Hello,

We sell radio-controlled toys and have them made under contract. For next season we want a stunt quadcopter that reads as a helicopter from across a shop: a cabin in front, a boom and a tail. Most of our flyers look like drones, and buyers no longer tell them apart. We expect to sell 100,000 a year.

It should take off, hold its height and land at the push of a button, and turn full 360-degree flips. It must fly for 0.08 hours, nearly five minutes, on a charge. Our 2.4 GHz handset comes with it and should reach 20 m. So does our USB charging lead for 3.7 V packs, which gives 0.3 A up to 4.2 V through a two-pole plug of 2.0 mm pitch.

To fit our packaging it may measure no more than 260 mm long, 200 mm wide and 80 mm high. Keep it under 80 g ready to fly, since it will hit people and furniture. Flown level into a flat wall, no blade may touch the wall. Standing on the floor, nothing that spins may be lower than 10 mm, because many homes have carpet. It should survive a 1 m fall onto a hard floor. It has to pass EN 71, EN 62115 and ASTM F963.

We aim at a factory cost of 9 US dollars without handset and lead. We own the tooling and may move it to another maker, so it should run on ordinary machines. Assembly is by seasonal workers: parts that look alike must be easy to tell apart.

The maker is a toy factory with a tool room, die casting, plastics moulding, stamping, spraying, pad printing, sewing, foam cutting, circuit board assembly and hand lines. It buys motors, gears, cells, connectors and fasteners from local suppliers.

Please send us a design that we can tool.

Regards,
Product manager, flying toys

---

**Four rotors that read as a helicopter**

The brief pulls two ways: the aircraft has to flip like a quadcopter and look like a helicopter. A true single rotor gives the look, but a flip would need blades that change pitch in flight, with servos and linkages, and the cost aim rules those out. Four fixed rotors steer by speed alone.

The usual square of four fits. Two 74 mm guard rings abreast leave 52 mm for a cabin at the 200 mm limit. But all four rings then stand in the open and it reads as a drone. I turn the square into a plus. One rotor hangs upside down in an open cockpit, one stands on each side of the cabin, and one ends the boom, where a tail rotor is expected. The axes lie at x = 0, 60.5 and 154.5 mm from the nose rotor, with the side ones 52.5 mm out.

All propellers are 55 mm. At 65 mm each side ring grows by 5 mm in radius and its axis moves out by 5 mm, so the width goes from 179 to 199 mm and nothing is left for tolerance. Nose and tail turn counter-clockwise, both sides clockwise, so their torques cancel.

**The heavy nose**

I specify 65 g. Adding up the pieces gives about 70 g, or 73 g with leads, so I size the thrust at 70 g. I estimate the centre of mass 58 mm behind the nose axis. For no yaw, nose and tail together must lift as much as the two sides, 35 g. Moments about the nose then give the tail (70 × 58 − 35 × 60.5) / 154.5, or about 12.5 g. That leaves 22.5 g for the nose and 17.5 g for each side.

The cost aim settles the motors: brushed coreless ones with the propeller pressed on the shaft. Each needs one transistor and a diode, where a brushless motor needs a three-phase driver, and there are no gears. I expect 30 g of lift from an 8.5 × 16 mm motor. On the nose that is only 30 / 22.5 = 1.33 times the hover load, so the nose gets an 8.5 × 20 mm motor with 37 g, or 1.64 times. Torque goes with thrust, so the nose needs 1.85 × 22.5 / 37 = 1.1 mN·m in a hover against 1.85 at full throttle. Each side needs 0.9 and the tail 0.6 against 1.5. The motors' own bushes carry the shafts.

Full throttle draws 2.7 + 3 × 2 = 8.7 A. A 380 mAh, 30C cell gives 11 A, but its plug is rated for only 9 A. That is too close to an estimate, so a larger plug must be found. The cell belongs as far back as it will go, but the cabin narrows there into the boom. Laid flat, its 17 mm plus 2.8 mm of tray and foam exceeds the 18.9 mm inside at x = 75, so it stands on edge.

**Shells that bend**

At this volume every plastic piece is injection moulded. The body and guards are polypropylene with 0.75 mm walls, 0.95 mm in the tail ring. ABS is stiffer, but on roughly 33 g of shell it adds over 5 g, which takes 73 g close to the limit, and thin ABS cracks where PP bends. The feet are nylon, because their thin straps must spring.

The body splits along a seam that climbs from the nose hoop to the cabin. The upper half carries cockpit ribs, nose motor socket and tail ring. The lower half carries the belly, and the tail motor's pod on three spokes. That way the tail leads run to the board within one half. Two of the spokes snap over ledges on lugs under the tail ring, and the third runs into the keel.

Separate side guards would hang on the cabin's 0.75 mm flanks. I join them instead by two spars under the board, so one moulding holds both motors and a knock on a ring passes straight across. The rings are channels, open below, 60 mm inside and 74 mm outside, and they rise toward the cabin.

Because the tooling may move, I shape the pieces for plain two-part moulds, with 0.6 to 1 degree of draft on ribs and bosses. Only the tail skid needs a side pin, for its screw hole.

**Standing on three feet**

Two short skids under the cockpit's flanks and one V-shaped skid under the belly hold the aircraft up. The rails touch the floor back to about x = 39 and the heel touches near x = 110, so the centre of mass lies between them. The heel carries at least 70 × (58 − 39) / (110 − 39) = 19 g. The nose propeller's hub, the lowest thing that spins, ends 12.6 mm above the floor.

**Electronics and leads**

One board carries controller, gyroscope, pressure sensor, radio and four motor transistors. A foam frame and cover keep rotor gusts off the pressure sensor. The charger is in the customer's lead, so the aircraft needs only a socket in the belly, which the power switch joins to the cell when it is off. The aerial is a quarter wave, 31 mm, led into the right cheek away from the cell.

Each motor has two 0.8 mm leads, pressed past small beads into a groove under a spoke or rib. The nose leads cross the seam, so they get a loop of slack and can be plugged in while the top is held above the body. Keyed plugs prevent reversed leads.

**Building and opening it**

The tail skid and tail motor go into the lower body first. The guard frame follows with its motors, then board, tray and cell. The top comes straight down and takes six screws from below. The two front skids and the propellers go on last. All fourteen screws are 1.7 mm thread-forming, thirteen of them 6 mm long and one 5 mm.

There are three kinds of propeller: two hands, and the nose one bored from its upper side. Moulded dots match each to its mount: one at the sides, two at the tail, three at the nose.

**Check against the brief**

The model below still lacks the changes asked for here. Its release waits for all of them.

- Helicopter look: to be judged on a sample across a shop.
- Size: met, 230 × 179 × 68 mm against 260 × 200 × 80 mm.
- Mass: to be weighed again. I specify 65 g, and the fullest tally gives 73 g, but without the higher crowns, stronger sections and new electrical parts asked for here. With them it must stay under 80 g.
- Flying time: to be tested. A hover at an estimated 3.6 A uses 3.6 × 0.08 = 0.29 Ah of 0.38. If those changes bring it to 80 g, it draws about 3.6 × (80 / 70)^1.5 = 4.4 A and uses 0.35 Ah. Flips take more, so the cell's usable capacity at that current must be worked out.
- Flips, height hold, take-off and landing by button: to be tested. The thrust margin of 1.64 is under the 1.8 I would like for stunts, and falls to 1.58 at 73 g and 1.44 at 80 g. The long nose-to-tail layout costs that. For 1.8 at 80 g the nose must lift 46 g and each side 36 g, so those motors or their propellers must change. That takes more current, so the cell, its plug and the 3 A motor sockets must be chosen to suit.
- Radio reach of 20 m: to be tested.
- Charging lead: met, with a two-pole 2.0 mm socket. Its 0.3 A is all that the power switch is rated for, so a switch with some reserve must be chosen. Only this lead may be used, as there is no charger on board. Another could overcharge the cell and start a fire, so the cell's protection board must cut off overcharge.
- Flat wall: met by the outline, not shown for a collision. Square on, the body or ring stands beyond the blade tips by 12.5 mm at the nose, 9.6 mm at the sides and 8.5 mm at the tail. When the nose meets the wall at an angle, about 7 mm is left. But a side ring that yields at 4 N takes up only 4 × 0.0096 = 0.038 J before its blades reach the wall, and 73 g bring that at 1 m/s. The new ring sections must be worked out for top speed too.
- 10 mm above the floor: met, 12.6 mm.
- 1 m fall: missed by my sum, and still to be tested. I estimate that a side ring starts to yield at about 4 N on its outer edge, and the tail skid at 10 N sideways. That is several times the weight, but less than a hard grip. Landing on a ring's edge, 73 g bring 0.073 × 9.81 × 1 = 0.72 J, which 4 N takes 0.72 / 4 = 0.18 m to stop. Rings and tail skid need stronger sections, worked out for the 0.78 J that 80 g bring; with the higher crowns and new electrical parts they have under 7 g to spend, and whether that is enough has still to be worked out.
- Standards: to be tested. The cell is behind screws, and the controller is to stop a blocked rotor within 0.2 s. The side blades turn about level with their rings' outer crowns and the tail blades 0.5 mm above theirs, so fingers can reach them from above. The crowns must rise past the blades, to keep them off a hand that grips a ring. A finger poked in from above or below still meets them, as on other toy flyers with rings, so the instructions must warn of it and the tests must show that it does no harm.
- Ordinary tooling: met, with one side pin in all the moulds.
- Telling parts apart: met for the propellers, by the dots. The skids can be swapped, but then their curved ends point backwards, which shows. Missed for the motor plugs: only the tail's has leads of other colours, and all fit each other's sockets, so a hover test has to catch a mix-up. Each plug must be colour-marked for its pod as the motor goes in, and its socket likewise. Missed too for the one 5 mm screw, which looks like the thirteen others. It must be bought black, the others bright.
- Cost: not costed. Pieces, bought parts and labour must be added up against the 9 US dollars before release. Brushed direct drive, the charger left in the lead and plain moulds serve it.
- 100,000 a year: not shown. The processes suit it, but cavities, cycle times and assembly hours must be worked out.

One moulding risk remains: the blends behind the side cockpit ribs are up to 4.4 mm thick and may sink. They must be cored out before the mould is cut.

design.py (build123d, millimetres) builds the pieces and their assembly, and ends with product, the parts list, where each made piece names the folder of its shop programs. Its other words: bodies: what moves as one, the first standing still; joins: how the copies of a body hold; joints: a tree, each at 0 in the pose drawn; holds_by: the pair that keeps a setting, or hand, or load; stops: copies that meet at the end of a range; cables: drawn only; order: each copy with the way it comes from, and how far; show: about six seconds of the product at work; yearly: how many are made in a year; spec: the ratings, loads, sizes and flows of such a product; drives: what moves each axis; balances: it walks, flies, swims or balances. Part 1 of 2:

FILE: design.py
"""HeliFury 360: a toy quadcopter in the shape of a helicopter. The nose points to -x; the origin is on the floor under the nose rotor."""
from bisect import bisect
from functools import cache
from itertools import accumulate
from math import copysign, cos, exp, hypot, log, radians, sin, sqrt, tan

from build123d import *


# Rotor axes, and the level of each pod's face at the shaft end
SIDE_X, SIDE_Y, TAIL_X = 60.5, 52.5, 154.5
NOSE_Z, SIDE_Z, TAIL_Z = 23, 27.2, 56

# Walls and draft
WALL, TAIL_WALL = 0.75, 0.95  # PP shells and guards, and the tail ring
INNER_RIB = 0.8  # cradles and frames inside the body
DRAFT, ROUND_DRAFT = tan(radians(0.6)), tan(radians(1))  # on ribs, and on bores and bosses

# Fuselage
NOSE_TIP, BOOM_END, KEEL_END = -40, 122.2, 126.5
HOLLOW_FRONT, BOOM_HOLLOW_END, KEEL_HOLLOW_END = -37.6, 117.4, 123.8
HOOP_SEAM, BOOM_SEAM, TAIL_SEAM = 23.3, 58, 55.3
SEAM = [(-100, HOOP_SEAM), (23.2, HOOP_SEAM), (51, BOOM_SEAM), (93, BOOM_SEAM), (116, TAIL_SEAM), (250, TAIL_SEAM)]  # x, z
SEAM_BEND = 8  # radius where the seam levels off above the guards' roots
CANOPY_BASE = 28.3
SPRUE_X, SPRUE_FLAT = 43, 68.05  # a small flat on the crown takes the sprue
CANOPY = [  # x, half width at CANOPY_BASE, crown z, slope at the ridge, lean of the flank, blend at the shoulder
    (NOSE_TIP, 0.2, 23.5, 0, 0.18, 5), (-36, 11, 30, 0, 0.18, 5), (-28, 20.3, 37.3, 0.05, 0.18, 5), (-15, 28.3, 47.2, 0.1, 0.18, 5),
    (0, 32.2, 56, 0.2, 0.18, 5), (14, 32.8, 62.7, 0.32, 0.18, 5), (28, 33, 66.4, 0.45, 0.2, 4), (42, 36, 68.3, 0.16, 0.17, 3.5),
    (56, 36.2, 67.5, 0.07, 0.12, 3.5), (80, 35, 65.4, 0.05, 0.1, 3.5), (100, 34, 63.4, 0, 0.1, 3.5), (114, 38, 62.2, 0, 0.1, 3.5),
    (BOOM_END, 60, 61.4, 0, 0.1, 3.5)]
BELLY = [  # x, keel z, rise of the floor toward the flank, lean of the flank, blend at the chine
    (NOSE_TIP, 23, 0.1, 0.14, 5), (-36, 15.5, 1.5, 0.14, 5), (-28, 14.2, 1, 0.14, 5), (-15, 14, 0.6, 0.13, 4.5), (0, 14.2, 0.4, 0.12, 4.5),
    (14, 16.3, 0.4, 0.12, 4.5), (28, 22.5, 0.5, 0.1, 4), (42, 29.6, 1, 0.06, 4), (55, 35.2, 1.2, 0.06, 4), (75, 38.6, 1.4, 0.06, 4),
    (85, 40.6, 1.5, 0.06, 4), (91, 43.5, 1.6, 0.06, 4), (97.5, 50, 1.7, 0.07, 4), (110, 50.3, 1.6, 0.1, 4), (122, 51, 1.2, 0.12, 3),
    (KEEL_END, 51.4, 0.5, 0.1, 2)]
WAIST_R = 41  # the cabin's flanks are hollowed round the side rotors
WAIST = [(-45, 90), (18, 52), *[(x, SIDE_Y - sqrt(WAIST_R**2 - (SIDE_X - x) ** 2)) for x in (21, 22, 24, 27, 31, 36, 42, 50, 57)], (75, 10.2), (95, 8.2), (111, 6.6)]
BOOM_FLARE = [(114.5, 6.6), (117.5, 7.3), (119.5, 8.8), (120.8, 10.7), (BOOM_END, 12)]  # x, half width
KEEL_TAPER = [(117, 6.3), (122, 5.2), (KEEL_END, 2.8)]
UP, DOWN = 1, -1

# Cockpit: an open duct under three ribs
DUCT_R = 27.7
DUCT_FLARE = [(DUCT_R, HOOP_SEAM), (29.7, 17.5), (30.3, 12)]  # r, z: it opens round the propeller
DUCT_LIP = [  # angle from the tail, z of the lip's centre, its radius, the slope at which it runs out: at the nose it opens into the dished deck
    (0, 65.3, 1.2, 30), (15, 60.5, 1.3, 20), (30, 52.7, 1.7, -4), (45, 43.6, 2.1, -24), (60, 36.3, 2, -34), (75, 32.7, 1.4, -37), (90, 31.1, 1.1, -37),
    (105, 30.5, 1, -32), (120, 30.3, 1.2, -17), (135, 29, 2.1, -3), (150, 27.4, 3, 2), (165, 26.6, 3.2, 2), (180, 26.4, 3.2, 2)]
SIDE_RIB_Y = 13.5
RIB_FEET = {0: -35, SIDE_RIB_Y: -30}  # x where each rib's crest runs into the hoop
RIB_FLANK = [(-120, 0.15), (-60, 0.15), (-8, 0.15), (-3, 0.15), (-0.5, 0.45), (1.5, 0.95), (5, 1.3), (11, 1.42), (20, 1.52), (70, 2.1), (110, 2.5)]  # depth under the crest, half thickness
RIB_BLEND, RIB_CREST = 2.2, 0.4  # radii where the ribs run into deck and back wall, and along their crests
FRONT_ARCH = [(-27.2, 21), (-24, 29.8), (-20.8, 33.2), (-16, 37), (-10.5, 40.1), (-7, 40.2), (-4.4, 37)]  # x, z of the lower edge
REAR_ARCH = [(4.2, 39), (5.6, 43.2), (8.5, 45.9), (14, 46.7), (21, 46.3), (30, 43.5)]
SIDE_ARCH = [(-23.5, 21), (-20.2, 28.8), (-17.2, 33), (-12.2, 36.8), (-6.6, 39.8), (1, 42.9), (9, 44.7), (15.5, 43.3), (20.7, 36.9), (23, 29), (24.2, 21)]
ARCH_WIDTH = 13  # takes in a rib with its blends
RIB_GROOVE = [(-1.3, 47.8), (30.6, 53.2)]  # x, z of its roof: the nose leads run in a groove under the centre rib
SOCKET_SHOULDER, SOCKET_TOP, SOCKET_TOP_R = 45.2, 48, 3.4
NOSE_CAP_TURN = 30

# Motors: coreless, 8.5 x 16 with a 1 mm shaft; the nose's longer socket takes an 8.5 x 20
CAN_D, CAN_LENGTH, NOSE_CAN_LENGTH, SHAFT_D, SHAFT_LENGTH = 8.5, 16, 20, 1, 6.7

# Leads and their ways
LEAD_D, CELL_LEAD_D, LEAD_BEND = 0.8, 1.3, 3.05  # AWG 26 and 22; the radius of a bend, in diameters
SLACK_X, SLACK_Y, SLACK_Z = 32.6, 8.5, 58.3  # the nose leads lie in a loop behind the cockpit's back wall
LEAD_WAY, PAIR_WAY, GROOVE_DEPTH = 1, 1.8, 2.55  # width for leads one above the other, and side by side
KEEPER_GAP, KEEPER_LENGTH, KEEPER_DROP = 0.64, 2, 2.1  # leads snap past pairs of beads, this far under a groove's roof
SPOKE_KEEPERS, RIB_KEEPERS = (12, 18.5, 27), (7, 18, 24)
PAIR_WAY_END = 10

# Pod and cap
POD_R, POD_LENGTH, POD_LIP, POD_MOUTH = 5.2, 13.5, 0.9, 5.7
POD_BORE, CRUSH_RIB = CAN_D - 0.09, 0.7  # between the four crush ribs that grip the can, and their width
CAP_HEIGHT, CAP_FLOOR, CAP_BORE, CAP_HOLE = 5, 0.9, CAN_D + 0.2, 3.4  # CAP_HEIGHT: up to the pod's rim
CAP_RIM = CAP_HEIGHT - 0.25  # the cap is pushed this far past its latches, and the pad presses it back against them
LATCHES = (60, 180, 300)  # from the lead slit
EAR_WIDTH, EAR_THICK, EAR_FOOT, EAR_TOP, EAR_WINDOW = 4.4, 0.72, 2, 9, 2.2
EAR_ROOT = 3.6  # the cup is notched behind each ear, which bends from here up
WELL_R, WELL_DEPTH, DOME_R = 2.9, 1.4, 2.5  # the leads turn in a well under the motor
BARB_WIDTH, BARB_PROUD, BARB_TOP = 1.9, 0.45, 2.5  # BARB_TOP: above the pod's rim
PAD_D, PAD_HOLE, PAD_THICK, PAD_ROOM = 8.2, 4.2, 1, 0.7  # foam behind each motor

# Propeller
HUB_D, HUB_LENGTH, HUB_GAP, HUB_BORE, BLADE_LEVEL = 5.2, 8.5, 1.3, SHAFT_D - 0.05, 5
NOSE_HUB_GAP, NOSE_BLADE_LEVEL = 1.9, 6
BLADE = [  # radius, chord, angle, thickness
    (1.2, 4.6, 50, 1.4), (3, 5.6, 40, 1.3), (6, 7.1, 27, 1.1), (11, 8.9, 18, 1), (17, 9.7, 13, 0.95), (22, 8.9, 11, 0.9),
    (25.5, 6.4, 9.5, 0.85), (27, 3.5, 9, 0.75), (27.5, 1, 9, 0.6)]
BLADE_EDGE, BLADE_BLEND, BLEND_REACH = 0.5, 0.6, (2.2, 4.5)  # the blade's back swells into the hub between these radii
HUB_HOLE, HUB_FLOOR = 1.2, 1.2  # the hole in the hub's tip, and the floor on which the shaft stops
DOT_D, DOT_HEIGHT, DOT_PITCH = 0.9, 0.25, 1.6  # one dot on the side propellers and their mounts, two at the tail, three at the nose
CCW, CW = 1, -1  # seen from above

# Side guards, about their rotor axis; angles are those of the left one
RING_IN, RING_OUT, RING_RIM, RING_BULGE, RING_INNER_RIM = 30, 37.1, 24.8, 27.5, 26.6
RING_TOP, RING_RISE = 34, 8.6  # it rises toward the cabin
SIDE_SPOKE_TURN = 114
SIDE_SPOKE = ([(4.6, 24.2), (15, 26.4), (30.6, 27.9)], [(4.6, 18.8), (15, 22), (30.6, 24)])  # r, z of the upper and lower edge
SPOKE, LEAD_SPOKE = 1.6, 3.2
ROOT_SLOPE = [(17.5, 21), (35.2, 39.4), (44.2, 53.2)]  # x, z from the side
ROOT_BACK = [(48.4, 53.2), (52, 41), (52.3, 21)]
ROOT_FRONT, ROOT_HOLLOW, ROOT_EDGE = 151.5, 36.6, 0.9
ROOT_FACE = [(34.5, RING_RIM + 0.3), (37.3, 55)]  # r, z
LEAD_RISE_R, LEAD_ENTRY_TURN, LEAD_ENTRY_Z = 38.2, 118, 44.4  # where the side leads rise in the root and enter the cabin

# Two spars under the board make one moulding of both guards
FRONT_SPAR_X, REAR_SPAR_X, SPAR_THICK, SPAR_WEB = 37.5, 45.6, 1.9, 1.4  # the webs carry them on through root and ring
SPAR_TOP, SPAR_PARTING, SILL_Z = 39.7, 34.5, 34
FRONT_SPAR = [(10, 29.4), (15, 31.5), (22, 31.5), (22, SPAR_TOP)]  # y, z of one end
REAR_SPAR = [(18, SILL_Z + 0.2), (18, 49), (12.9, SPAR_TOP)]
EYE, EYE_D, EYE_THICK = (33, 15.5), 5.4, 1.6  # a case screw passes through each eye

# Tail ring
TAIL_IN, TAIL_OUT, TAIL_BULGE, TAIL_TOP, TAIL_INNER_RIM = 29.2, 36, 57.8, 61.8, 55.7
TAIL_SPOKE = ([(4.6, 50.7), (15, 52.7), (30.4, 54.4)], [(4.6, 45.6), (15, 47.8), (30.4, 51.2)])  # the forward one, which carries the leads
LUG_SPOKE = ([(4.6, 50.5), (16, 52.5), (29, 52.8)], [(4.6, 45.6), (16, 47.3), (30, 48)])  # the two that end low on the ring's lugs
TAIL_LEAD_EXIT, KEEL_NOTCH = (20, 26), (124.3, 52.5)  # r where the tail leads leave their groove to the right; x, z where they are laid into the keel
RING_RIBS, RING_RIB_SLANT = range(105, 256, 10), 48  # a zigzag in the hollow keeps the ring from twisting at the boom
SPINE, SPINE_FRONT = 1.2, 92  # a web along the boom's roof
KEEL_WEB = 2.2  # carries the forward spoke on to the last screw
LUG_ANGLES, LUG_WIDTH, LUG_TIP, LUG_CORNER, LUG_Z, LUG_THICK = (-60, 60), 8.6, 4.6, 1, 48, 0.95
LUG_R = TAIL_IN - 0.1  # its inner face, at the tip
SPOKE_HEAD, SPOKE_FLARE = 3.2, 3  # each of these spokes swells to this width over its last millimetres
CATCH_Z, CATCH_PROUD, CATCH_PLAY = 49.2, 0.6, 0.05  # the head snaps over two ledges on the lug's tip, and the spoke's toe bears under the tip between them

# Screws: thread-forming 1.7 x 6
SCREW_D, SCREW_LENGTH, PILOT, CLEARANCE, HEAD_BORE, BOSS_D = 1.7, 6, 1.35, 1.9, 3.6, 3.5
BOOM_SCREW, TAIL_SCREW_X, SPIGOT = (100, 4.7), 118.3, 0.5  # the bosses of boom and guards stand this deep in their tubes
CASE_SCREWS = [  # x, y, z under the head, top of the lower tube, foot of the upper boss
    (-33, 0, 21.8, HOOP_SEAM, HOOP_SEAM),
    *[(EYE[0], side * EYE[1], SILL_Z - 0.9, SILL_Z, SILL_Z + EYE_THICK) for side in (-1, 1)],
    *[(BOOM_SCREW[0], side * BOOM_SCREW[1], 54.6, 56.2, 56.2 - SPIGOT) for side in (-1, 1)],
    (TAIL_SCREW_X, 0, 53.5, 55.1, 55.1 - SPIGOT)]
GUARD_SCREWS = [(43.4, side * 8.5, 32.1, 33.7, 33.7 - SPIGOT) for side in (-1, 1)]  # likewise, into the rear spar's bosses
PILOT_SPARE = 0.6  # past a screw's tip
PINS, PIN_D, PIN_PLAY = [(8, -30.3), (8, 30.3)], 1.4, 0.2

# Skids
RAIL_D, RAIL_Y, LEG_LEAN, LEG_THICK = 2.4, 33.2, 17, 2
RAIL = [(39.5, 0), (-4, 0), (-13.7, 4.3)]  # x, and height in the leg's plane
LEG = [(9.2, 0), (32, 0), (25.4, 18.4), (18, 18.4)]
LEG_WINDOW = [(13.6, 2.4), (28.2, 2.4), (24.1, 13.6), (19.1, 13.6)]
SKID_SEAT = (21.7, 28.3, 17.3)
SKID_PEG_D, SKID_PEG_LENGTH, SKID_PEG_PITCH = 1.8, 2.6, 3.4
FORK_WIDTH, FORK_THICK, FORK_REACH = 4.4, 2.3, 3.6  # a fork beside the pegs takes the screw
STRUT_WIDTH, FRONT_STRUT_THICK, REAR_STRUT_THICK, HEEL_THICK = 5, 1.2, 0.9, 1.5
FRONT_STRUT = [(66.9, 37), (80, 24.2), (106, 3.6)]  # x, z
REAR_STRUT = [(83.8, 40.3), (106.4, 2.7)]
HEEL_END = (111.5, 1)
FRONT_TAB, REAR_TAB = (68, 3.4, 41.4), (REAR_STRUT[0][0], 1.4, 42.6)  # x, length, top: the struts end in tabs that stand in pockets of the belly
TAB_PLAY, TAB_SCREW_Z, TAB_SCREW_LENGTH = 0.2, FRONT_TAB[2] + 0.9, 5  # a screw from inside draws the front tab home
HOOK_Z, HOOK_PROUD, HOOK_LAND, HOOK_PLAY = 42.1, 0.6, 0.3, 0.5  # the rear tab's hook snaps aft over a ledge of its pocket
SEAT_SLOPE = (REAR_STRUT[1][0] - REAR_STRUT[0][0]) / (REAR_STRUT[0][1] - REAR_STRUT[1][1])  # that tab's top is square to its strut

# Flight board and cell
BOARD_Z, BOARD_THICK = 41.2, 1
BOARD_EDGE = [(29.6, 12.8), (44, 12.8), (50, 10.6), (56, 9.5), (65, 8.5)]  # x, half width
BOARD_SCREWS, BOARD_REST = [(32.4, -10.1), (50.4, -7.6), (50.4, 7.6)], (31.6, 11)
SOCKET_X, SOCKET_PITCH = 40.2, 4.9  # five sockets stand in a row across the board, the cell's in the middle
MOTOR_SOCKETS = {name: (SOCKET_X, k * SOCKET_PITCH + 0.3, 0) for name, k in (("Nose", -2), ("Left", -1), ("Tail", 2), ("Right", 1))}  # x, y, turn
CELL_SOCKET, CHARGE_SOCKET, SWITCH = (SOCKET_X, 0, 0), (52, 0, 90), (59.9, 0, 90)
LAMP, BAROMETER, AERIAL = (63.3, 0), (47.6, 0), (31.2, 7.4)
AERIAL_HOLE, AERIAL_Z, AERIAL_R, AERIAL_CLIP, AERIAL_END = 0.5, 27.5, 30.8, 38, 47  # the wire lies in the right cheek; angles about the nose rotor
EH = dict(pitch=2.5, hole=1, size=(7.5, 3.8, 6), shift=-0.3, mated=8.1)  # EH 2.5, 3 A
PH = dict(pitch=2, hole=0.75, size=(5.9, 4.5, 6), shift=-0.55, mated=8)  # PH 2.0, 2 A: takes the charging lead's plug
BT20 = dict(pitch=2, hole=1.1, size=(6.2, 3.4, 6), shift=0, mated=10)  # BT2.0 with 1 mm pins, 9 A
PLUG_GRIP, PLUG_NECK = 0.04, 0.6  # a plug's grip is this much thinner than its socket
SWITCH_SIZE, SWITCH_TRAVEL, KNOB = (9, 3.6, 3.5), 2, (1.5, 5)  # the knob stands 3.5 out of the belly
SENSOR_FRAME, SENSOR_WINDOW, SENSOR_FOAM, FOAM_CORNER = (5.6, 5.6, 2), (3, 2.6), (5.6, 5.6, 1), 1
CELL_X, CELL_SIZE, CELL_PLAY = 54.5, (32.5, 10, 17), 1  # front face; length with the protection board; play along it
TRAY_Z, TRAY_HEIGHT, TRAY_WALL, TRAY_CORNER, TRAY_LUG = 44, 10, 0.72, 2.2, 0.9
CELL_PAD, CELL_FOAM, CELL_FOAM_ROOM = (30, 8, PAD_THICK), (24, 7, 2), 1.35  # under and beside the cell, and on top of it
CELL_MIDDLE, CELL_Z = CELL_X + CELL_SIZE[0] / 2, TRAY_Z + TRAY_WALL + PAD_ROOM
TRAY_LENGTH, TRAY_WIDTH = CELL_SIZE[0] + CELL_PLAY + 2 * TRAY_WALL, CELL_SIZE[1] + 2 * (PAD_ROOM + TRAY_WALL) - 0.1
CRADLES = (65.75, REAR_TAB[0])
CRADLE_TOP, FRAMES, FRAME_LEG = 52.6, (62, 70.5, 79, SPINE_FRONT), 2  # the frames press on the foam, and their legs stand inside the lower body's flanks


def linear(rows, x):
    """The row at x on straight lines through rows that begin with their x."""
    k = min(max(bisect([row[0] for row in rows], x), 1), len(rows) - 1)
    t = (x - rows[k - 1][0]) / (rows[k][0] - rows[k - 1][0])
    return [a + (b - a) * t for a, b in zip(rows[k - 1][1:], rows[k][1:])]


def faired(rows, x, along=lambda x: x):
    """The row at x on smooth curves that pass through the rows and never overshoot them."""
    xs = [along(row[0]) for row in rows]
    k = min(max(bisect(xs, along(x)), 1), len(xs) - 1)
    step = xs[k] - xs[k - 1]
    t = (along(x) - xs[k - 1]) / step
    out = []
    for column in list(zip(*rows))[1:]:
        rates = [(b - a) / (v - u) for a, b, u, v in zip(column, column[1:], xs, xs[1:])]
        slopes = [rates[0], *(2 * p * q / (p + q) if p * q > 0 else 0 for p, q in zip(rates, rates[1:])), rates[-1]]
        out.append((1 - t) ** 2 * ((1 + 2 * t) * column[k - 1] + t * step * slopes[k - 1]) + t * t * ((3 - 2 * t) * column[k] + (t - 1) * step * slopes[k]))
    return out


def from_tip(x):
    """Rows are faired over the root of their distance from the tip, which rounds the nose."""
    return sqrt(x - NOSE_TIP)


def seam_z(x):
    return linear(SEAM, x)[0]


def half_section(x, side, past=1.5):
    """Poles of the skin at x, from `past` beyond the seam over flank and shoulder to the centre line."""
    spread, crown, ridge, lean, blend = faired(CANOPY, min(x, BOOM_END), from_tip)
    waist = faired(WAIST + (BOOM_FLARE if side == UP else KEEL_TAPER), x)[0]
    width = -0.7 * log(exp(-1.03 * spread / 0.7) + exp(-waist / 0.7))  # the lesser of the two, with a round corner
    level = sum(seam_z(x + k / 2) for k in range(-6, 7)) / 13
    if side == UP:
        height, base = crown - level, min(CANOPY_BASE, 0.6 * HOOP_SEAM + 0.4 * crown)
        bow = (crown - base - ridge * spread) / spread**2
    else:
        keel, rise, lean, blend = faired(BELLY, x, from_tip)
        height, ridge, bow = level - keel, 0, rise / width**2
    roof = lambda y: height - ridge * y - bow * y * y
    shoulder = height
    for _ in range(60):
        shoulder += (roof(width - lean * shoulder) - shoulder) / 2
    edge = width - lean * shoulder
    flank, inward = max(shoulder - blend, 0.15 * shoulder), edge - min(blend / hypot(1, ridge + 2 * bow * edge), edge / 2)
    a, b, c = Vector(width - lean * flank, flank), Vector(edge, shoulder), Vector(inward, roof(inward))
    poles = [Vector(width - lean * h, h) for h in (-past, 0, flank / 2)]
    poles += [a * (1 - t) ** 2 + b * 2 * t * (1 - t) + c * t * t for t in (0, 0.25, 0.5, 0.75, 1)]
    poles += [Vector(inward * f, roof(inward * f)) for f in (0.88, 0.72, 0.55, 0.38, 0.22, 0.09, 0)]
    return [Vector(x, p.X, level + side * p.Y) for p in poles]


def spline(poles):
    """A smooth curve from the first pole to the last, that follows the others without overshooting them."""
    return Edge.make_bspline(poles, [0, 0, 0, *range(len(poles) - 2), *[len(poles) - 3] * 3], 3)


def section_curve(half):
    return spline(half + [Vector(p.X, -p.Y, p.Z) for p in half[-2::-1]])


def stations(first, last, side, count=64):
    """Places for the sections: closest where the skin turns most."""
    xs = [first + (last - first) * (k / 300) ** 1.3 for k in range(301)]
    rows = [half_section(x, side) for x in xs]
    steps = [[q - p for p, q in zip(a, b)] for a, b in zip(rows, rows[1:])]
    runs = [sum(v.length for v in b) / len(b) + 0.12 * max(u.get_angle(v) for u, v in zip(a, b)) for a, b in zip([steps[0], *steps], steps)]
    table = list(zip([0, *accumulate(runs)], xs))
    return [linear(table, table[-1][0] * k / (count - 1))[0] for k in range(count)]


@cache
def skin(side, wall=0.0):
    """The solid inside the upper or lower skin, or `wall` within it. It runs a little past the seam."""
    last = BOOM_END if side == UP else KEEL_END
    if wall:
        xs = [NOSE_TIP + 0.3 + (last - NOSE_TIP - 0.4) * (k / 250) ** 1.3 for k in range(251)]
        net = [half_section(x, side, past=2.5) for x in xs]
        lines = []
        for j in range(len(net[0])):
            line = []
            for i, row in enumerate(net):
                along = net[min(i + 1, len(net) - 1)][j] - net[max(i - 1, 0)][j]
                across = row[j + 1] - row[max(j - 1, 0)] if j + 1 < len(row) else Vector(0, -1, 0)
                pole = row[j] + along.cross(across).normalized() * wall * side
                if not line or pole.X > line[-1][0]:
                    line.append(tuple(pole))
            lines.append(line)
        places = stations(HOLLOW_FRONT - 0.2, (BOOM_HOLLOW_END if side == UP else KEEL_HOLLOW_END) + 0.2, side)
        halves = [[Vector(x, *linear(line, x)) for line in lines] for x in (places[0] - 0.4, *places)]
    else:
        halves = [half_section(x, side) for x in stations(NOSE_TIP + 0.03, last, side)]
    return Solid.make_loft([Wire([curve, Edge.make_line(curve @ 1, curve @ 0)]) for curve in map(section_curve, halves)])


# ---- Plain solids that the pieces are built from


def turned(*runs):
    """A ring or body about z. A run of three or more (r, z) in a tuple is a smooth curve, a list is straight lines."""
    with BuildPart() as solid:
        revolve(Plane.XZ * outline(*runs), Axis.Z)
    return solid.part


def outline(*runs):
    """The face inside runs of points, closed by straight lines. A list is straight, a tuple of three an arc, a longer tuple a spline."""
    edges = []
    for run, following in zip(runs, runs[1:] + runs[:1]):
        if isinstance(run, list):
            edges += [Edge.make_line(a, b) for a, b in zip(run, run[1:])]
        else:
            edges.append(Edge.make_three_point_arc(*run) if len(run) == 3 else Edge.make_spline([Vector(p) for p in run]))
        if (Vector(run[-1]) - Vector(following[0])).length > 1e-6:
            edges.append(Edge.make_line(run[-1], following[0]))
    face = Face(Wire(edges))
    return face if face.normal_at().Z > 0 else -face


def across(face, width, y=0):
    """A side view (x, z) drawn out across the aircraft."""
    return Solid.extrude(Plane.XZ.offset(width / 2 - y) * face, (0, width, 0))


def plate(thick, z0, z1, x0, x1, y=0, draft=DRAFT):
    """An upright plate along x, `thick` at z0 and thinner toward z1."""
    top = thick / 2 - draft * abs(z1 - z0)
    return Solid.extrude(Plane.YZ.offset(x0) * outline([(y - thick / 2, z0), (y + thick / 2, z0), (y + top, z1), (y - top, z1)]), (x1 - x0, 0, 0))


def post(x, y, d, z0, z1, draft=ROUND_DRAFT):
    """A pin or boss, `d` across at z0, that widens toward z1 by its draft."""
    plane, high = Plane((x, y, z0), z_dir=(0, 0, z1 - z0)), abs(z1 - z0)
    return Solid.make_cone(d / 2, d / 2 + draft * high, high, plane) if draft else Solid.make_cylinder(d / 2, high, plane)


def block(x, y, length, width, z0, z1, draft=DRAFT, corner=0.0):
    """A rib or pad, length x width at z0, that widens toward z1 by its draft."""
    grow = draft * abs(z1 - z0)
    with BuildPart() as solid:
        for z, more in ((z0, 0), (z1, grow)):
            with BuildSketch(Plane((x, y, z))):
                if corner:
                    RectangleRounded(length + 2 * more, width + 2 * more, corner + more)
                else:
                    Rectangle(length + 2 * more, width + 2 * more)
        loft(ruled=True)
    return solid.part


def sector(a0, a1, radius, z0, z1):
    """A wedge about z, from angle a0 to a1 at z0, that widens toward z1 by its draft."""
    wedge = post(0, 0, 2 * radius, z0, z1)
    for angle, side in ((radians(a0), 1), (radians(a1), -1)):
        wedge = wedge.split(Plane((0, 0, z0), z_dir=(-side * sin(angle), side * cos(angle), ROUND_DRAFT if z1 > z0 else -ROUND_DRAFT)), Keep.TOP)
    return wedge


def past_seam(side, shift=0.0):
    """All that lies on the other side of the seam than the upper or lower body."""
    far = 35 - 75 * side
    view = outline([(x, z + shift) for x, z in SEAM] + [(SEAM[-1][0], far), (SEAM[0][0], far)])
    return across(view.fillet_2d(SEAM_BEND, [view.vertices().sort_by_distance(SEAM[2])[0]]), 200)


def between_ends(rear, side):
    """The length of the upper or lower hollow, whose end walls have draft."""
    lean = side * ROUND_DRAFT
    return across(outline([*((HOLLOW_FRONT + lean * (z - HOOP_SEAM), z) for z in (80, 15)), *((rear - lean * (z - TAIL_SEAM), z) for z in (15, 80))]), 200)


def both_sides(solid):
    return [solid, solid.mirror(Plane.XZ)]


def raised(points, dz):
    return [(x, z + dz) for x, z in points]


# ---- Motor pod with its spokes, about the rotor axis with the lead slit along +x


def barbs(rim, turn=0):
    """The three catches for the cap, on a pod whose rim lies at z = rim."""
    top, tip = rim + BARB_TOP, POD_R + BARB_PROUD
    barb = across(outline([(POD_R - 0.4, top), (tip, top), (tip, top - 0.4), (POD_R - 0.4, rim + 0.1)]), BARB_WIDTH)
    return [Rot(Z=turn + angle) * barb for angle in LATCHES]


def motor_seat(rim, end):
    """The tapered bore for the can, with a lead-in at the rim and crush ribs."""
    r = POD_BORE / 2
    rib = turned([(r + 0.6, rim + 0.1), (r, rim + 1.3), (r, end + 0.5), (r + 0.6, end + 0.5)]) & block(r, 0, 2, CRUSH_RIB, rim - 1, end + 1)
    with BuildPart() as bore:
        add(turned([(0, rim - 1), (r + 0.42, rim - 1), (r + 0.42, rim - 0.1), (r + 0.24, rim + 0.4), (r + 0.1, end), (0, end)]))
        add([Rot(Z=angle) * rib for angle in range(45, 360, 90)], mode=Mode.SUBTRACT)
    return bore.part


def spoke(edges, thick):
    upper, lower = edges
    return across(outline(tuple(upper), tuple(lower[::-1])), 5) & plate(thick + 0.1, lower[0][1] - 1, upper[-1][1] + 1, 0, 40)


def lug_spoke():
    """Ends in a flared head on the lug's face, with a toe under the lug's tip."""
    upper, lower = LUG_SPOKE
    (end, top), (toe, foot), sill = upper[-1], lower[-1], CATCH_Z + CATCH_PLAY
    neck, head, start = SPOKE / 2 - 0.15, SPOKE_HEAD / 2, end - SPOKE_FLARE
    flare = ((start, neck), (end - 0.4 * SPOKE_FLARE, neck + 0.3 * (head - neck)), (end + 0.1, head))
    with BuildPart() as arm:
        add(plate(SPOKE + 0.1, lower[0][1] - 1, top + 1, 0, 40))
        add(Solid.extrude(Plane.XY.offset(sill + 0.02) * outline(flare, tuple((x, -y) for x, y in flare[::-1])), (0, 0, 5)))
        add(across(outline(tuple(upper), [(end, top), (end, sill), (toe, sill), (toe, foot)], tuple(lower[::-1])), 5), mode=Mode.INTERSECT)
    return arm.part


def under_spoke(edges, r):
    """The height of a spoke's lower edge."""
    arc = Edge.make_three_point_arc(*edges[1])
    x, z, _ = arc.arc_center
    return z + copysign(sqrt(arc.radius**2 - (r - x) ** 2), edges[1][0][1] - z)


def keepers(x, roof, slope=0.0):
    """A pair of beads under a groove's roof."""
    tip = KEEPER_GAP / 2
    bead = Solid.extrude(Plane.YZ.offset(-KEEPER_LENGTH / 2) * outline([(tip, 0), (tip + 0.5, -0.6), (tip + 0.5, 0.6)]), (KEEPER_LENGTH, 0, KEEPER_LENGTH * slope))
    return [Pos(x, 0, roof - KEEPER_DROP - slope * KEEPER_LENGTH / 2) * side for side in both_sides(bead)]


def lead_channel(edges, reach):
    """The slit up the pod and the groove under the spoke."""
    roof = raised(edges[1], GROOVE_DEPTH)
    floor, (end, top) = roof[0][1] - 14, roof[-1]
    side_view = outline(tuple(roof), [(end + 4, top), (end + 9, top + 3), (end + 9, floor), (3, floor), (3, roof[0][1])])
    with BuildPart() as channel:
        add([plate(LEAD_WAY + 0.4, floor - 1, floor + 25, 0, reach), plate(PAIR_WAY + 0.3, floor - 1, floor + 24, 1, PAIR_WAY_END)])
        add(across(side_view, 5), mode=Mode.INTERSECT)
        for r in (r for r in SPOKE_KEEPERS if r < reach):
            add(keepers(r, under_spoke(edges, r) + GROOVE_DEPTH, under_spoke(edges, r + 0.5) - under_spoke(edges, r - 0.5)), mode=Mode.SUBTRACT)
    return channel.part


def dots(count, first, height):
    """Marks in a row along x, that stand down from the face at z = height(x)."""
    return [post(x, 0, DOT_D - 0.2, height(x) - DOT_HEIGHT, height(x) + 0.3, 0.25) for x in (first + k * DOT_PITCH for k in range(count))]


@cache
def motor_mount(face, tail):
    """The pod with its face at z = face, three spokes and the catches. A side guard's lead spoke is stepped."""
    edges = TAIL_SPOKE if tail else SIDE_SPOKE
    rim = face - POD_LENGTH
    with BuildPart() as mount:
        add(turned([(0, rim), (POD_R, rim), (POD_R + 0.08, edges[1][0][1] + 0.4), (POD_R - 0.04, face), (0, face)]))
        add([Rot(Z=angle) * (lug_spoke() if tail else spoke(edges, SPOKE)) for angle in (120, 240)])
        if tail:
            add(spoke(edges, LEAD_SPOKE))
        else:
            add([spoke((edges[0], raised(edges[1], 1)), SPOKE), spoke((raised(edges[1], GROOVE_DEPTH + WALL), edges[1]), LEAD_SPOKE)])
        add(barbs(rim))
        add([Rot(Z=120) * dot for dot in dots(2 if tail else 1, 12, lambda r: under_spoke(LUG_SPOKE if tail else edges, r))])
        add(motor_seat(rim, face - POD_LIP), mode=Mode.SUBTRACT)
        add(post(0, 0, POD_MOUTH, face - 2, face + 1, 0), mode=Mode.SUBTRACT)
    return mount.part


# ---- Upper body


def duct_section(angle, grow):
    """The air in the duct, cut through its axis (r, z): up the wall, over the lip and out past the skin."""
    z, radius, slope = faired(DUCT_LIP, angle)
    z, top = z - grow / 2, 95
    wall = lambda height: Vector(DUCT_R + grow + ROUND_DRAFT * (height - HOOP_SEAM), height)
    arm, out = Vector(max(radius - grow, 0.6), 0), Vector(1, 0).rotate(Axis.Z, slope)
    lip = [wall(z) + arm - arm.rotate(Axis.Z, (slope - 90) * k / 4) for k in range(5)]
    poles = [*(wall(height) for height in (10, (10 + z) / 2, z - 3, z - 1)), *lip, *(lip[-1] + out * run for run in (1, 3, 7, 12))]
    poles += [poles[-1] + Vector(6, 6), Vector(52, top - 13), Vector(53, top)]
    return Wire([spline(poles), *Wire.make_polygon([poles[-1], (0.05, top), (0.05, 10), poles[0]], close=False).edges()])


@cache
def duct(grow=0.0):
    """Its right half."""
    return Solid.make_loft([Rot(Z=7.5 * k) * (Plane.XZ * duct_section(7.5 * k, grow)) for k in range(25)])


def under_arch(arch, width, y=0, lift=0.0):
    curve = raised(arch, lift)
    return across(outline(tuple(curve), [(curve[-1][0] + 0.3, 10), (curve[0][0] - 0.3, 10)]), width, y)


@cache
def canopy_line(x):
    curve = section_curve(half_section(x, UP))
    points = curve.positions([0.5 - k / 160 for k in range(72)])
    return [(point.Y, point.Z) for point in points]


def canopy_z(x, y):
    return linear(canopy_line(x), abs(y))[0]


def rib_flank(x, y, side):
    """One flank of the rib at y, cut across at x: it swells from a slim crest to a full lower edge."""
    crest = canopy_z(min(max(x, RIB_FEET[y]), 35), y + side * 0.5)
    return spline([Vector(x, y + side * half, crest - depth) for depth, half in RIB_FLANK])


def cockpit_window(inner, outer=None):
    """The air between the ribs at y = inner and outer, or outboard of the last one. Its round corners blend the ribs into deck and back wall."""
    sections = []
    for x in range(-60, 61, 5):
        near = rib_flank(x, inner, 1)
        far = rib_flank(x, outer, -1) if outer else Edge.make_line((x, 70, (near @ 0).Z), (x, 70, (near @ 1).Z))
        sections.append(Wire([near, Edge.make_line(near @ 1, far @ 1), far, Edge.make_line(far @ 0, near @ 0)]))
    with BuildPart() as window:
        add(duct())
        add(Solid.make_loft(sections), mode=Mode.INTERSECT)
        fillet([edge for edge in window.edges() if edge.bounding_box().size.Z > 60], RIB_BLEND)
    return window.part


def inside_duct(grow=0.0):
    """Under its arch each rib runs on down the wall as a low pillar, with the draft of the core that forms it."""
    return post(0, 0, 2 * (DUCT_R - 0.1 + grow), HOOP_SEAM - 3, 60, -DRAFT)


def cockpit_arches():
    arches = [under_arch(FRONT_ARCH, ARCH_WIDTH), under_arch(REAR_ARCH, ARCH_WIDTH), *both_sides(under_arch(SIDE_ARCH, ARCH_WIDTH, SIDE_RIB_Y))]
    return [arch & inside_duct() for arch in arches]


def nose_socket():
    rim = NOSE_Z + CAP_HEIGHT
    with BuildPart() as socket:
        add(turned([(0, rim), (POD_R, rim), (POD_R + 0.08, rim + BARB_TOP), (POD_R - 0.14, SOCKET_SHOULDER), (SOCKET_TOP_R, SOCKET_TOP), (0, SOCKET_TOP)]))
        add(barbs(rim, NOSE_CAP_TURN))
    return socket.part


def ring_section(inner, outer, rim, inner_rim, bulge, top):
    """A guard ring cut across (r, z): a round crown, and an outer wall that tucks in to the rim."""
    middle, half = (inner + outer) / 2 - 0.15, (outer - inner) / 2 - 0.3
    return outline([(middle, rim), (middle - 0.5, inner_rim), (inner, inner_rim), (middle - half, top - half)], ((middle - half, top - half), (middle, top), (middle + half, top - half)),
                   [(middle + half, top - half), (outer, bulge)], ((outer, bulge), (outer - 0.12, (rim + bulge) / 2), (outer - 0.45, rim)))


def groove_section(inner, outer, rim, top, wall):
    """The hollow of that ring, open below."""
    middle, half = (inner + outer) / 2 - 0.15, (outer - inner) / 2 - 0.3 - wall
    return outline([(middle - half - 0.12, rim - 0.5)], ((middle - half, top - wall - half), (middle, top - wall), (middle + half, top - wall - half)), [(middle + half + 0.14, rim - 0.5)])


def ring_lug():
    """A solid tab under the tail ring, flush with its inner face, about the rotor axis along +x."""
    r, tip, top, toe = LUG_R, LUG_TIP / 2, TAIL_INNER_RIM + 0.3, SPOKE + 0.3
    ledge = across(outline([(r + 0.3, LUG_Z + 0.1), (r - 0.15, LUG_Z + 0.1), (r - CATCH_PROUD, CATCH_Z - 0.3), (r - CATCH_PROUD, CATCH_Z), (r + 0.3, CATCH_Z)]), SPOKE_HEAD)
    with BuildPart() as lug:
        with BuildSketch(Plane.YZ.offset(r - 2)) as shape:
            add(outline([(-LUG_WIDTH / 2, top), (-tip, LUG_Z), (tip, LUG_Z), (LUG_WIDTH / 2, top)]))
            fillet(shape.vertices().group_by(Axis.Y)[0], LUG_CORNER)
        extrude(amount=5)
        add(turned([(TAIL_IN + 0.04, top + 0.3), (r, LUG_Z - 1), (r + LUG_THICK, LUG_Z - 1), (r + LUG_THICK + 0.1, top + 0.3)]), mode=Mode.INTERSECT)
        add(ledge)
        add(plate(toe, LUG_Z - 1, CATCH_Z + 2 * CATCH_PLAY, r - 2, r + 3), mode=Mode.SUBTRACT)
    return lug.part


def tail_ring():
    with BuildPart() as ring:
        revolve(Plane.XZ * ring_section(TAIL_IN, TAIL_OUT, TAIL_SEAM, TAIL_INNER_RIM, TAIL_BULGE, TAIL_TOP), Axis.Z)
        add([Rot(Z=angle) * ring_lug() for angle in LUG_ANGLES])
    return Pos(TAIL_X, 0) * ring.part


def tail_ring_hollow():
    """Open below, with ribs where the boom carries the ring."""
    rib, middle = plate(INNER_RIB - 0.05, TAIL_TOP, TAIL_INNER_RIM + 0.3, -5, 5), (TAIL_IN + TAIL_OUT) / 2
    with BuildPart() as hollow:
        revolve(Plane.XZ * groove_section(TAIL_IN, TAIL_OUT, TAIL_SEAM, TAIL_TOP, TAIL_WALL), Axis.Z)
        add([Rot(Z=angle) * Pos(middle, 0) * Rot(Z=(-1) ** (k + 1) * RING_RIB_SLANT) * rib for k, angle in enumerate(RING_RIBS)], mode=Mode.SUBTRACT)
        add(plate(SPINE, TAIL_TOP, TAIL_INNER_RIM + 0.2, -TAIL_OUT, -TAIL_IN), mode=Mode.SUBTRACT)
    return Pos(TAIL_X, 0) * hollow.part


def inside_seam(x):
    """Half the width of the hollow at the seam."""
    return half_section(x, DOWN)[1].Y - WALL


def upper_room():
    """The hollow of the upper body, less what stands in it."""
    pin_bosses = [post(x, y, BOSS_D - 0.2, HOOP_SEAM - 4, 45) for x, y in PINS]
    screw_bosses = [post(x, y, BOSS_D, foot, 72) for x, y, _, _, foot in CASE_SCREWS]
    frames = [block(x, 0, INNER_RIB, 30, TAIL_SEAM - 1, 72) - block(x, 0, 3, 2 * inside_seam(x) - 3.4, CELL_Z + CELL_SIZE[2] + CELL_FOAM_ROOM if x < SPINE_FRONT else 61.5, 50) for x in FRAMES]
    x, y = BOOM_SCREW
    webs = [plate(SPINE + 0.15, 70, TAIL_SEAM - 1, SPINE_FRONT, TAIL_SCREW_X), block(x, 0, SPINE, 2 * y, TAIL_SEAM - 1, 71), *both_sides(block(x, y + 2, BOSS_D - 0.9, 4, TAIL_SEAM - 1, 71))]
    with BuildPart() as room:
        add(skin(UP, WALL))
        add(between_ends(BOOM_HOLLOW_END, UP), mode=Mode.INTERSECT)
        add([*both_sides(duct(WALL)), post(0, 0, 2 * POD_R, 10, 80)], mode=Mode.SUBTRACT)
        add([*pin_bosses, *screw_bosses, *frames, *webs], mode=Mode.SUBTRACT)
    return room.part


def below_seam():
    """What reaches down into the lower body: bosses, pins, the frames' legs and the spine."""
    boss_feet = [post(x, y, BOSS_D - 0.15, foot, seam_z(x + 2) + 0.5) for x, y, _, _, foot in CASE_SCREWS if foot < seam_z(x + BOSS_D / 2)]
    pins = [post(x, y, PIN_D, HOOP_SEAM + 0.1, HOOP_SEAM - 2, -0.05) for x, y in PINS]
    legs = [block(x, side * (inside_seam(x) - 0.85), INNER_RIB - 0.06, 1.2, BOOM_SEAM - FRAME_LEG, BOOM_SEAM + 0.3, 0.025) for x in FRAMES for side in (-1, 1)]
    return [*boss_feet, *pins, *legs, plate(SPINE - 0.2, BOOM_SEAM + 0.5, TAIL_SEAM + 0.1, SPINE_FRONT + 1, TAIL_SCREW_X)]


def rib_groove(lift, thick, floor=10):
    """All that lies under the nose leads' way, up to `lift` above its roof and `thick` across at the seam's level."""
    line = raised(RIB_GROOVE, lift)
    (front, _), (back, _) = line
    return across(outline([*line, (back, floor), (front - 0.3, floor)]), 12) & plate(thick, HOOP_SEAM - 1, 60, front - 1, back + 1)


def nose_motor_seat():
    """The nose motor's bore, and the way of its leads under the centre rib and through the duct's back wall."""
    end = NOSE_Z + CAP_FLOOR + NOSE_CAN_LENGTH + PAD_ROOM
    (x0, z0), (x1, z1) = RIB_GROOVE
    beads = [bead for x in RIB_KEEPERS for bead in keepers(x, *linear(RIB_GROOVE, x), (z1 - z0) / (x1 - x0))]
    with BuildPart() as seat:
        add(rib_groove(0, LEAD_WAY + 0.62))
        add(beads, mode=Mode.SUBTRACT)
        add(motor_seat(NOSE_Z + CAP_HEIGHT, end))
        add(turned([(0, end - 1), (WELL_R, end - 1), (WELL_R - 0.05, end + 1.6), (2.1, SOCKET_TOP - 0.8), (0, SOCKET_TOP - 0.8)]))
    return seat.part


@cache
def make_upper_body():
    pilots = [post(x, y, PILOT, foot - 1, seat + SCREW_LENGTH + PILOT_SPARE, 0) for x, y, seat, _, foot in CASE_SCREWS]
    with BuildPart() as body:
        add(skin(UP))
        add([past_seam(UP), *both_sides(cockpit_window(0, SIDE_RIB_Y)), *both_sides(cockpit_window(SIDE_RIB_Y))], mode=Mode.SUBTRACT)
        canopy = max(body.faces(), key=lambda face: len(face.inner_wires()) * face.center().Z)
        fillet([edge for window in canopy.inner_wires() for edge in window.edges()], RIB_CREST)
        add([*cockpit_arches(), post(0, 0, CAN_D + 1, 10, SOCKET_SHOULDER - 1, 0), block(SPRUE_X, 0, 20, 10, SPRUE_FLAT, 72)], mode=Mode.SUBTRACT)
        add([nose_socket(), tail_ring()])
        add(upper_room(), mode=Mode.SUBTRACT)
        add(below_seam())
        add([tail_ring_hollow(), nose_motor_seat(), *pilots], mode=Mode.SUBTRACT)
    return body.part


# ---- Lower body


def flared_duct(grow=0.0):
    flare = [(r + grow, z + 0.3 * grow) for r, z in DUCT_FLARE]
    return turned([(0, 40), (flare[0][0] - 0.2, 40)], tuple(flare), [(0, flare[-1][1])])


def skid_seats():
    """x, y, z of the seats for the main skids, how far their pegs stand apart, and how far beside them the screw stands."""
    x, y, z = SKID_SEAT
    return [(x, side * y, z, SKID_PEG_PITCH, -side * FORK_REACH) for side in (-1, 1)]


def peg_places(x, y, z, pitch):
    return [(x + dx, y, z) for dx in (-pitch / 2, pitch / 2)]


def peg_socket():
    """A blind hole with a lead-in, that locates a skid's peg."""
    r, deep = (SKID_PEG_D + PIN_PLAY) / 2, SKID_PEG_LENGTH + 0.3
    return turned([(0, -0.2), (r + 0.3, -0.2), (r, 0.3), (r, deep - 0.3), (r - 0.2, deep), (0, deep)])


def round_tab(tab, wall=0.0, roof=0.0, ahead=0.0):
    x, length, top = tab
    return block(x - ahead / 2, 0, length + ahead + TAB_PLAY + 2 * wall, STRUT_WIDTH + TAB_PLAY + 2 * wall, top + roof, 30)


def tab_pockets():
    """For the tail skid's two tabs. The rear tab springs forward in its pocket while its hook passes."""
    x, _, top = REAR_TAB
    seat = Plane((x, 0, top), z_dir=(-SEAT_SLOPE, 0, 1))
    return [round_tab(FRONT_TAB), round_tab(REAR_TAB, roof=1, ahead=HOOK_PROUD).split(seat, Keep.BOTTOM)]


def hook_room(reach, width):
    """Behind the rear tab and above the ledge that its hook catches."""
    x, length, _ = REAR_TAB
    return block(x + (length + reach) / 2, 0, reach, width, HOOK_Z - HOOK_PLAY, BOOM_SEAM)


def tab_bosses():
    roof = TAB_SCREW_Z - FRONT_TAB[2]
    return [round_tab(FRONT_TAB, WALL, roof), round_tab(REAR_TAB, WALL, roof, HOOK_PROUD) - hook_room(2, 2 * STRUT_WIDTH)]


def pilot(x, y, mouth, head, length=SCREW_LENGTH):
    """The tapered hole for a screw that has its head at z = head and enters at z = mouth."""
    way = UP if mouth > head else DOWN
    return post(x, y, PILOT - 0.06, head + way * (length + PILOT_SPARE), mouth - way * 0.5, DRAFT)


def screw_tube(x, y, top, floor=10):
    return post(x, y, HEAD_BORE + 2 * WALL - 0.05, top, floor)


def screw_hole(x, y, seat, top, foot):
    """Counterbore and hole for a screw from below, and the seat in which a boss stands that reaches under `top`."""
    hole = post(x, y, HEAD_BORE, seat, 10) + post(x, y, CLEARANCE, seat - 1, top + 1, 0)
    return hole + post(x, y, BOSS_D - 0.05, foot, top + 0.1, 0.15) if foot < top else hole

def aerial_clip():
    """A slotted post that holds the aerial in the right cheek."""
    with BuildPart() as clip:
        add(block(0, 0, KEEPER_LENGTH - 0.8, LEAD_WAY + 2 * WALL, AERIAL_Z + 1.4, 18))
        add(plate(LEAD_WAY + 0.06, AERIAL_Z + 2, AERIAL_Z - LEAD_D / 2 - 0.05, -2, 2) - keepers(0, AERIAL_Z + 0.8 + KEEPER_DROP), mode=Mode.SUBTRACT)
    return Rot(Z=AERIAL_CLIP) * Pos(AERIAL_R, 0) * Rot(Z=90) * clip.part


def lower_room():
    """The hollow of the lower body, less what stands in it."""
    screw_tubes = [screw_tube(x, y, top) for x, y, _, top, _ in CASE_SCREWS + GUARD_SCREWS]
    pin_bosses = [post(x, y, BOSS_D - 0.2, HOOP_SEAM + 4, 10) for x, y in PINS]
    skid_bosses = [block(x, y, pitch + BOSS_D + 0.3, BOSS_D + 0.3, z + SKID_PEG_LENGTH + 1.2, 10, corner=1.2)
                   + block(x, y + 0.8 * reach, BOSS_D, BOSS_D + 0.4 * abs(reach), z + SCREW_LENGTH - FORK_THICK + 1.5, 11, corner=1.2) for x, y, z, pitch, reach in skid_seats()]
    board_posts = [*(post(x, y, BOSS_D, BOARD_Z, 15) for x, y in BOARD_SCREWS), post(*BOARD_REST, BOSS_D / 2, BOARD_Z, 15)]
    board_ledges = [block(SWITCH[0], side * 9.9, INNER_RIB, 4, BOARD_Z, 30) for side in (-1, 1)]
    cradles = [block(x, 0, INNER_RIB, 30, CRADLE_TOP, 30) - block(x, 0, 3, TRAY_WIDTH + 0.2, TRAY_Z, 60) for x in CRADLES]
    keel_web = plate(KEEL_WEB, 45, TAIL_SEAM - 0.4, TAIL_SCREW_X, KEEL_END)
    with BuildPart() as room:
        add(skin(DOWN, WALL))
        add(between_ends(KEEL_HOLLOW_END, DOWN), mode=Mode.INTERSECT)
        add([flared_duct(WALL), *board_posts, *board_ledges, *cradles, keel_web, aerial_clip()], mode=Mode.SUBTRACT)
        add([*screw_tubes, *pin_bosses, *skid_bosses, *tab_bosses()], mode=Mode.SUBTRACT)
    return room.part


def above_seam():
    """The heads of the posts that reach up into the upper body."""
    posts = [(x, y, BOSS_D - 0.15, BOARD_Z) for x, y in BOARD_SCREWS] + [(*BOARD_REST, BOSS_D / 2 - 0.15, BOARD_Z)]
    posts += [(x, y, HEAD_BORE + 2 * WALL - 0.15, top) for x, y, _, top, _ in CASE_SCREWS]
    heads = [post(x, y, d, top, seam_z(x - d / 2) - 0.5) for x, y, d, top in posts if seam_z(x - d / 2) < top]
    return [*heads, aerial_clip().split(Plane.XY.offset(HOOP_SEAM + 0.5), Keep.TOP)]


def floor_openings(grow=0.0, z0=25, z1=40):
    """For the switch's knob, the charging socket and the lamp."""
    length, width, _ = PH["size"]
    knob = block(*SWITCH[:2], KNOB[0] + 0.5 + grow, KNOB[0] + SWITCH_TRAVEL + 0.6 + grow, z0, z1, corner=0.4)
    charge = block(CHARGE_SOCKET[0] + PH["shift"], CHARGE_SOCKET[1], width + 0.4 + grow, length + 0.4 + grow, z0, z1, corner=0.4)
    return [knob, charge, post(*LAMP, 1.3 + grow, z0, z1)]


def cabin_notches():
    """Where the spars and the side leads pass the flanks, behind the guards' roots."""
    width, slit_z = SPAR_THICK + 0.5, FRONT_SPAR[1][1] - 0.2
    notch = block((FRONT_SPAR_X + REAR_SPAR_X) / 2, 16.5, REAR_SPAR_X - FRONT_SPAR_X + width - 0.2, 13, SILL_Z, 60)
    return both_sides(notch + block(FRONT_SPAR_X, 18.5, width, 8, slit_z, 59))


TAIL_POD = Location((TAIL_X, 0, 0), (0, 0, 180))


def tail_channel():
    """The groove under the forward spoke, which opens to the right before the keel."""
    start, end = TAIL_LEAD_EXIT
    roof = [(r, under_spoke(TAIL_SPOKE, r) + GROOVE_DEPTH + 0.15) for r in (start, end)]
    way_out = across(outline([*roof, (end + 0.2, 45), (start - 0.2, 45)]), LEAD_SPOKE / 2 + 0.1, -LEAD_SPOKE / 4 - 0.15)
    return TAIL_POD * (lead_channel(TAIL_SPOKE, end - 2) + way_out)


def keel_notch():
    """Open to the seam, so that the tail leads are laid in from above."""
    (x, z), side = KEEL_NOTCH, LEAD_SPOKE / 2 + 0.1
    return block(x + 2, side + 2, 4, 4, z, 60) + block(x - 0.5, side + LEAD_WAY / 2 + 0.1, 3, LEAD_WAY, z + 0.3, 59)


@cache
def make_lower_body():
    skid_pads = [block(x, y, pitch + 3.8, 3.8, z, z + 5.8, 0.05, 0.9) + block(x, y + 0.8 * reach, 3.4, 3.4 + 0.4 * abs(reach), z, z + 5, 0.05, 0.9)
                 for x, y, z, pitch, reach in skid_seats()]
    skid_sockets = [Pos(place) * peg_socket() for x, y, z, pitch, _ in skid_seats() for place in peg_places(x, y, z, pitch)]
    skid_sockets += [*tab_pockets(), post(FRONT_TAB[0], 0, CLEARANCE, FRONT_TAB[2] - 1, TAB_SCREW_Z + 1, 0)]
    screw_holes = [screw_hole(*screw) for screw in CASE_SCREWS + GUARD_SCREWS]
    pilots = [pilot(x, y, BOARD_Z, BOARD_TOP) for x, y in BOARD_SCREWS]
    pilots += [pilot(x, y + reach, z, z - FORK_THICK) for x, y, z, _, reach in skid_seats()]
    pin_holes = [post(x, y, PIN_D + PIN_PLAY, HOOP_SEAM + 1, HOOP_SEAM - 2.4, 0) for x, y in PINS]
    with BuildPart() as body:
        add(skin(DOWN))
        add([past_seam(DOWN), flared_duct()], mode=Mode.SUBTRACT)
        add([*skid_pads, TAIL_POD * motor_mount(TAIL_Z, True)])
        add(lower_room(), mode=Mode.SUBTRACT)
        add(above_seam())
        add([tail_channel(), keel_notch(), *cabin_notches(), *floor_openings(), *screw_holes, *pilots, *pin_holes, *skid_sockets], mode=Mode.SUBTRACT)
    return body.part


# ---- Guard frame; each guard is built about its rotor axis


def guard_ring(section):
    """Even round the outer half, and rising toward the cabin over the inner half."""
    with BuildPart() as ring:
        revolve(Plane.XZ * section(RING_TOP), Axis.Z, -180)
        loft([Rot(Z=angle) * (Plane.XZ * section(RING_TOP + RING_RISE * sin(radians(angle)) ** 2)) for angle in range(0, 181, 10)])
    return ring.part


def guard_root(inset=0.0):
    """The wedge that lies against the cabin, or its hollow."""
    (r0, z0), (r1, z1) = ROOT_FACE
    side_view = Pos(-SIDE_X, 0) * outline(tuple(ROOT_SLOPE), ROOT_BACK)
    with BuildPart() as root:
        with BuildSketch(Plane.XZ) as view:
            add(side_view)
            if inset:
                offset(amount=-inset, kind=Kind.INTERSECTION)
            else:
                fillet(view.vertices().group_by(Axis.Y)[-1], 1.5)
        extrude(amount=-50)
        foot = z0 - inset
        add(turned([(ROOT_HOLLOW if inset else r0, foot), (r1 + inset, z1), (WAIST_R - 0.5 - inset, z1), (WAIST_R - 0.03 - 0.6 * inset, foot)]), mode=Mode.INTERSECT)
        add(sector(90, ROOT_FRONT - 6 * inset, 60, z1 + 1, 20), mode=Mode.INTERSECT)
        if not inset:
            face = root.faces().filter_by(GeomType.CONE).sort_by_distance((0, 0, RING_TOP))[0]
            fillet([edge for edge in face.edges() if (edge @ 0.5).Z > z0 + 1], ROOT_EDGE)
    return root.part


LEFT_ROTOR = Pos(SIDE_X, -SIDE_Y)
SPARS = ((FRONT_SPAR_X, FRONT_SPAR), (REAR_SPAR_X, REAR_SPAR))


def spar(x, half):
    """Runs across the cabin from root to root."""
    t = SPAR_THICK / 2
    flank = [(t - DRAFT * abs(z - SPAR_PARTING), z) for z in (25, SPAR_PARTING, 55)]
    with BuildPart() as beam:
        add(Solid.extrude(Plane.YZ.offset(x - 2) * outline(half + [(-y, z) for y, z in half[::-1]]), (4, 0, 0)))
        add(across(outline([(x + u, z) for u, z in flank] + [(x - u, z) for u, z in flank[::-1]]), 50), mode=Mode.INTERSECT)
        add(both_sides(LEFT_ROTOR * post(0, 0, 2 * WAIST_R - 1.5, 20, 56, 0)), mode=Mode.SUBTRACT)
    return beam.part


def spar_webs():
    """Carry each spar on through the hollows of the left root and ring."""
    return [LEFT_ROTOR.inverse() * block(x, -23, SPAR_WEB, 22, max(half, key=lambda corner: corner[0])[1] + 0.1, 56) for x, half in SPARS]


def under_spars(reach=WAIST_R + 1):
    """The root's inner wall is open here."""
    opening = block((FRONT_SPAR_X + REAR_SPAR_X) / 2 - SIDE_X, 30, REAR_SPAR_X - FRONT_SPAR_X + SPAR_THICK + 1.6, 30, SPAR_PARTING, 20, ROUND_DRAFT)
    return (opening & post(0, 0, 2 * reach, 10, 40, 0)) - post(0, 0, 2 * WAIST_R - 5, 10, 40, 0)


def root_slot():
    return Rot(Z=LEAD_ENTRY_TURN) * block(WAIST_R, 0, 3.6, LEAD_WAY + 0.1, LEAD_ENTRY_Z + 1, 20)


def left_guard():
    with BuildPart() as guard:
        add(guard_ring(lambda top: ring_section(RING_IN, RING_OUT, RING_RIM, RING_INNER_RIM, RING_BULGE, top)))
        add(guard_root())
        add(Rot(Z=SIDE_SPOKE_TURN) * motor_mount(SIDE_Z, False))
        add(guard_ring(lambda top: groove_section(RING_IN, RING_OUT, RING_RIM, top, WALL)) - spar_webs(), mode=Mode.SUBTRACT)
        # The root's hollow and the way of the leads
        add(guard_root(WALL + 0.05) - spar_webs(), mode=Mode.SUBTRACT)
        add(under_spars() - spar_webs(), mode=Mode.SUBTRACT)
        add([Rot(Z=SIDE_SPOKE_TURN) * lead_channel(SIDE_SPOKE, LEAD_RISE_R), root_slot()], mode=Mode.SUBTRACT)
    return LEFT_ROTOR * guard.part


def frame_eye():
    """Lies between a tube of the lower body and a boss of the upper one."""
    (x, y), r = EYE, EYE_D / 2
    with BuildPart() as eye:
        with BuildSketch(Plane.XY.offset(SILL_Z)):
            with Locations(EYE):
                Circle(r)
            add(outline([(x, y - r + 0.05), (FRONT_SPAR_X, y - r - 1.5), (FRONT_SPAR_X, y + r - 1), (x, y + r - 0.05)]))
            with Locations(EYE):
                Circle(CLEARANCE / 2, mode=Mode.SUBTRACT)
        extrude(amount=EYE_THICK)
    return eye.part


@cache
def make_guard_frame():
    bosses = [post(x, y, BOSS_D + 0.1, SPAR_TOP - 0.1, SPAR_PARTING) + post(x, y, BOSS_D - 0.15, foot, SPAR_PARTING + 0.1) for x, y, _, _, foot in GUARD_SCREWS]
    with BuildPart() as frame:
        add([*(spar(x, half) for x, half in SPARS), *both_sides(frame_eye()), *bosses])
        add([pilot(x, y, foot, seat) for x, y, seat, _, foot in GUARD_SCREWS], mode=Mode.SUBTRACT)
        add(both_sides(left_guard()))
    return frame.part


# ---- Caps, propellers and skids


def ear_window():
    return block(POD_R + 1, 0, 8, EAR_WINDOW, CAP_HEIGHT + BARB_TOP, 0)


def ear_notches():
    return [Rot(Z=angle) * block(POD_R, 0, 3.4, EAR_WIDTH + 0.8, EAR_ROOT, CAP_RIM + 1) for angle in LATCHES]


def cap_slit():
    """The leads leave the cap here."""
    return block(WELL_R + 1.8, 0, 4, PAIR_WAY, -WELL_DEPTH - 2, EAR_TOP + 1) + block(WELL_R, 0, 3, PAIR_WAY - 0.1, 0.05 - WELL_DEPTH, EAR_TOP)
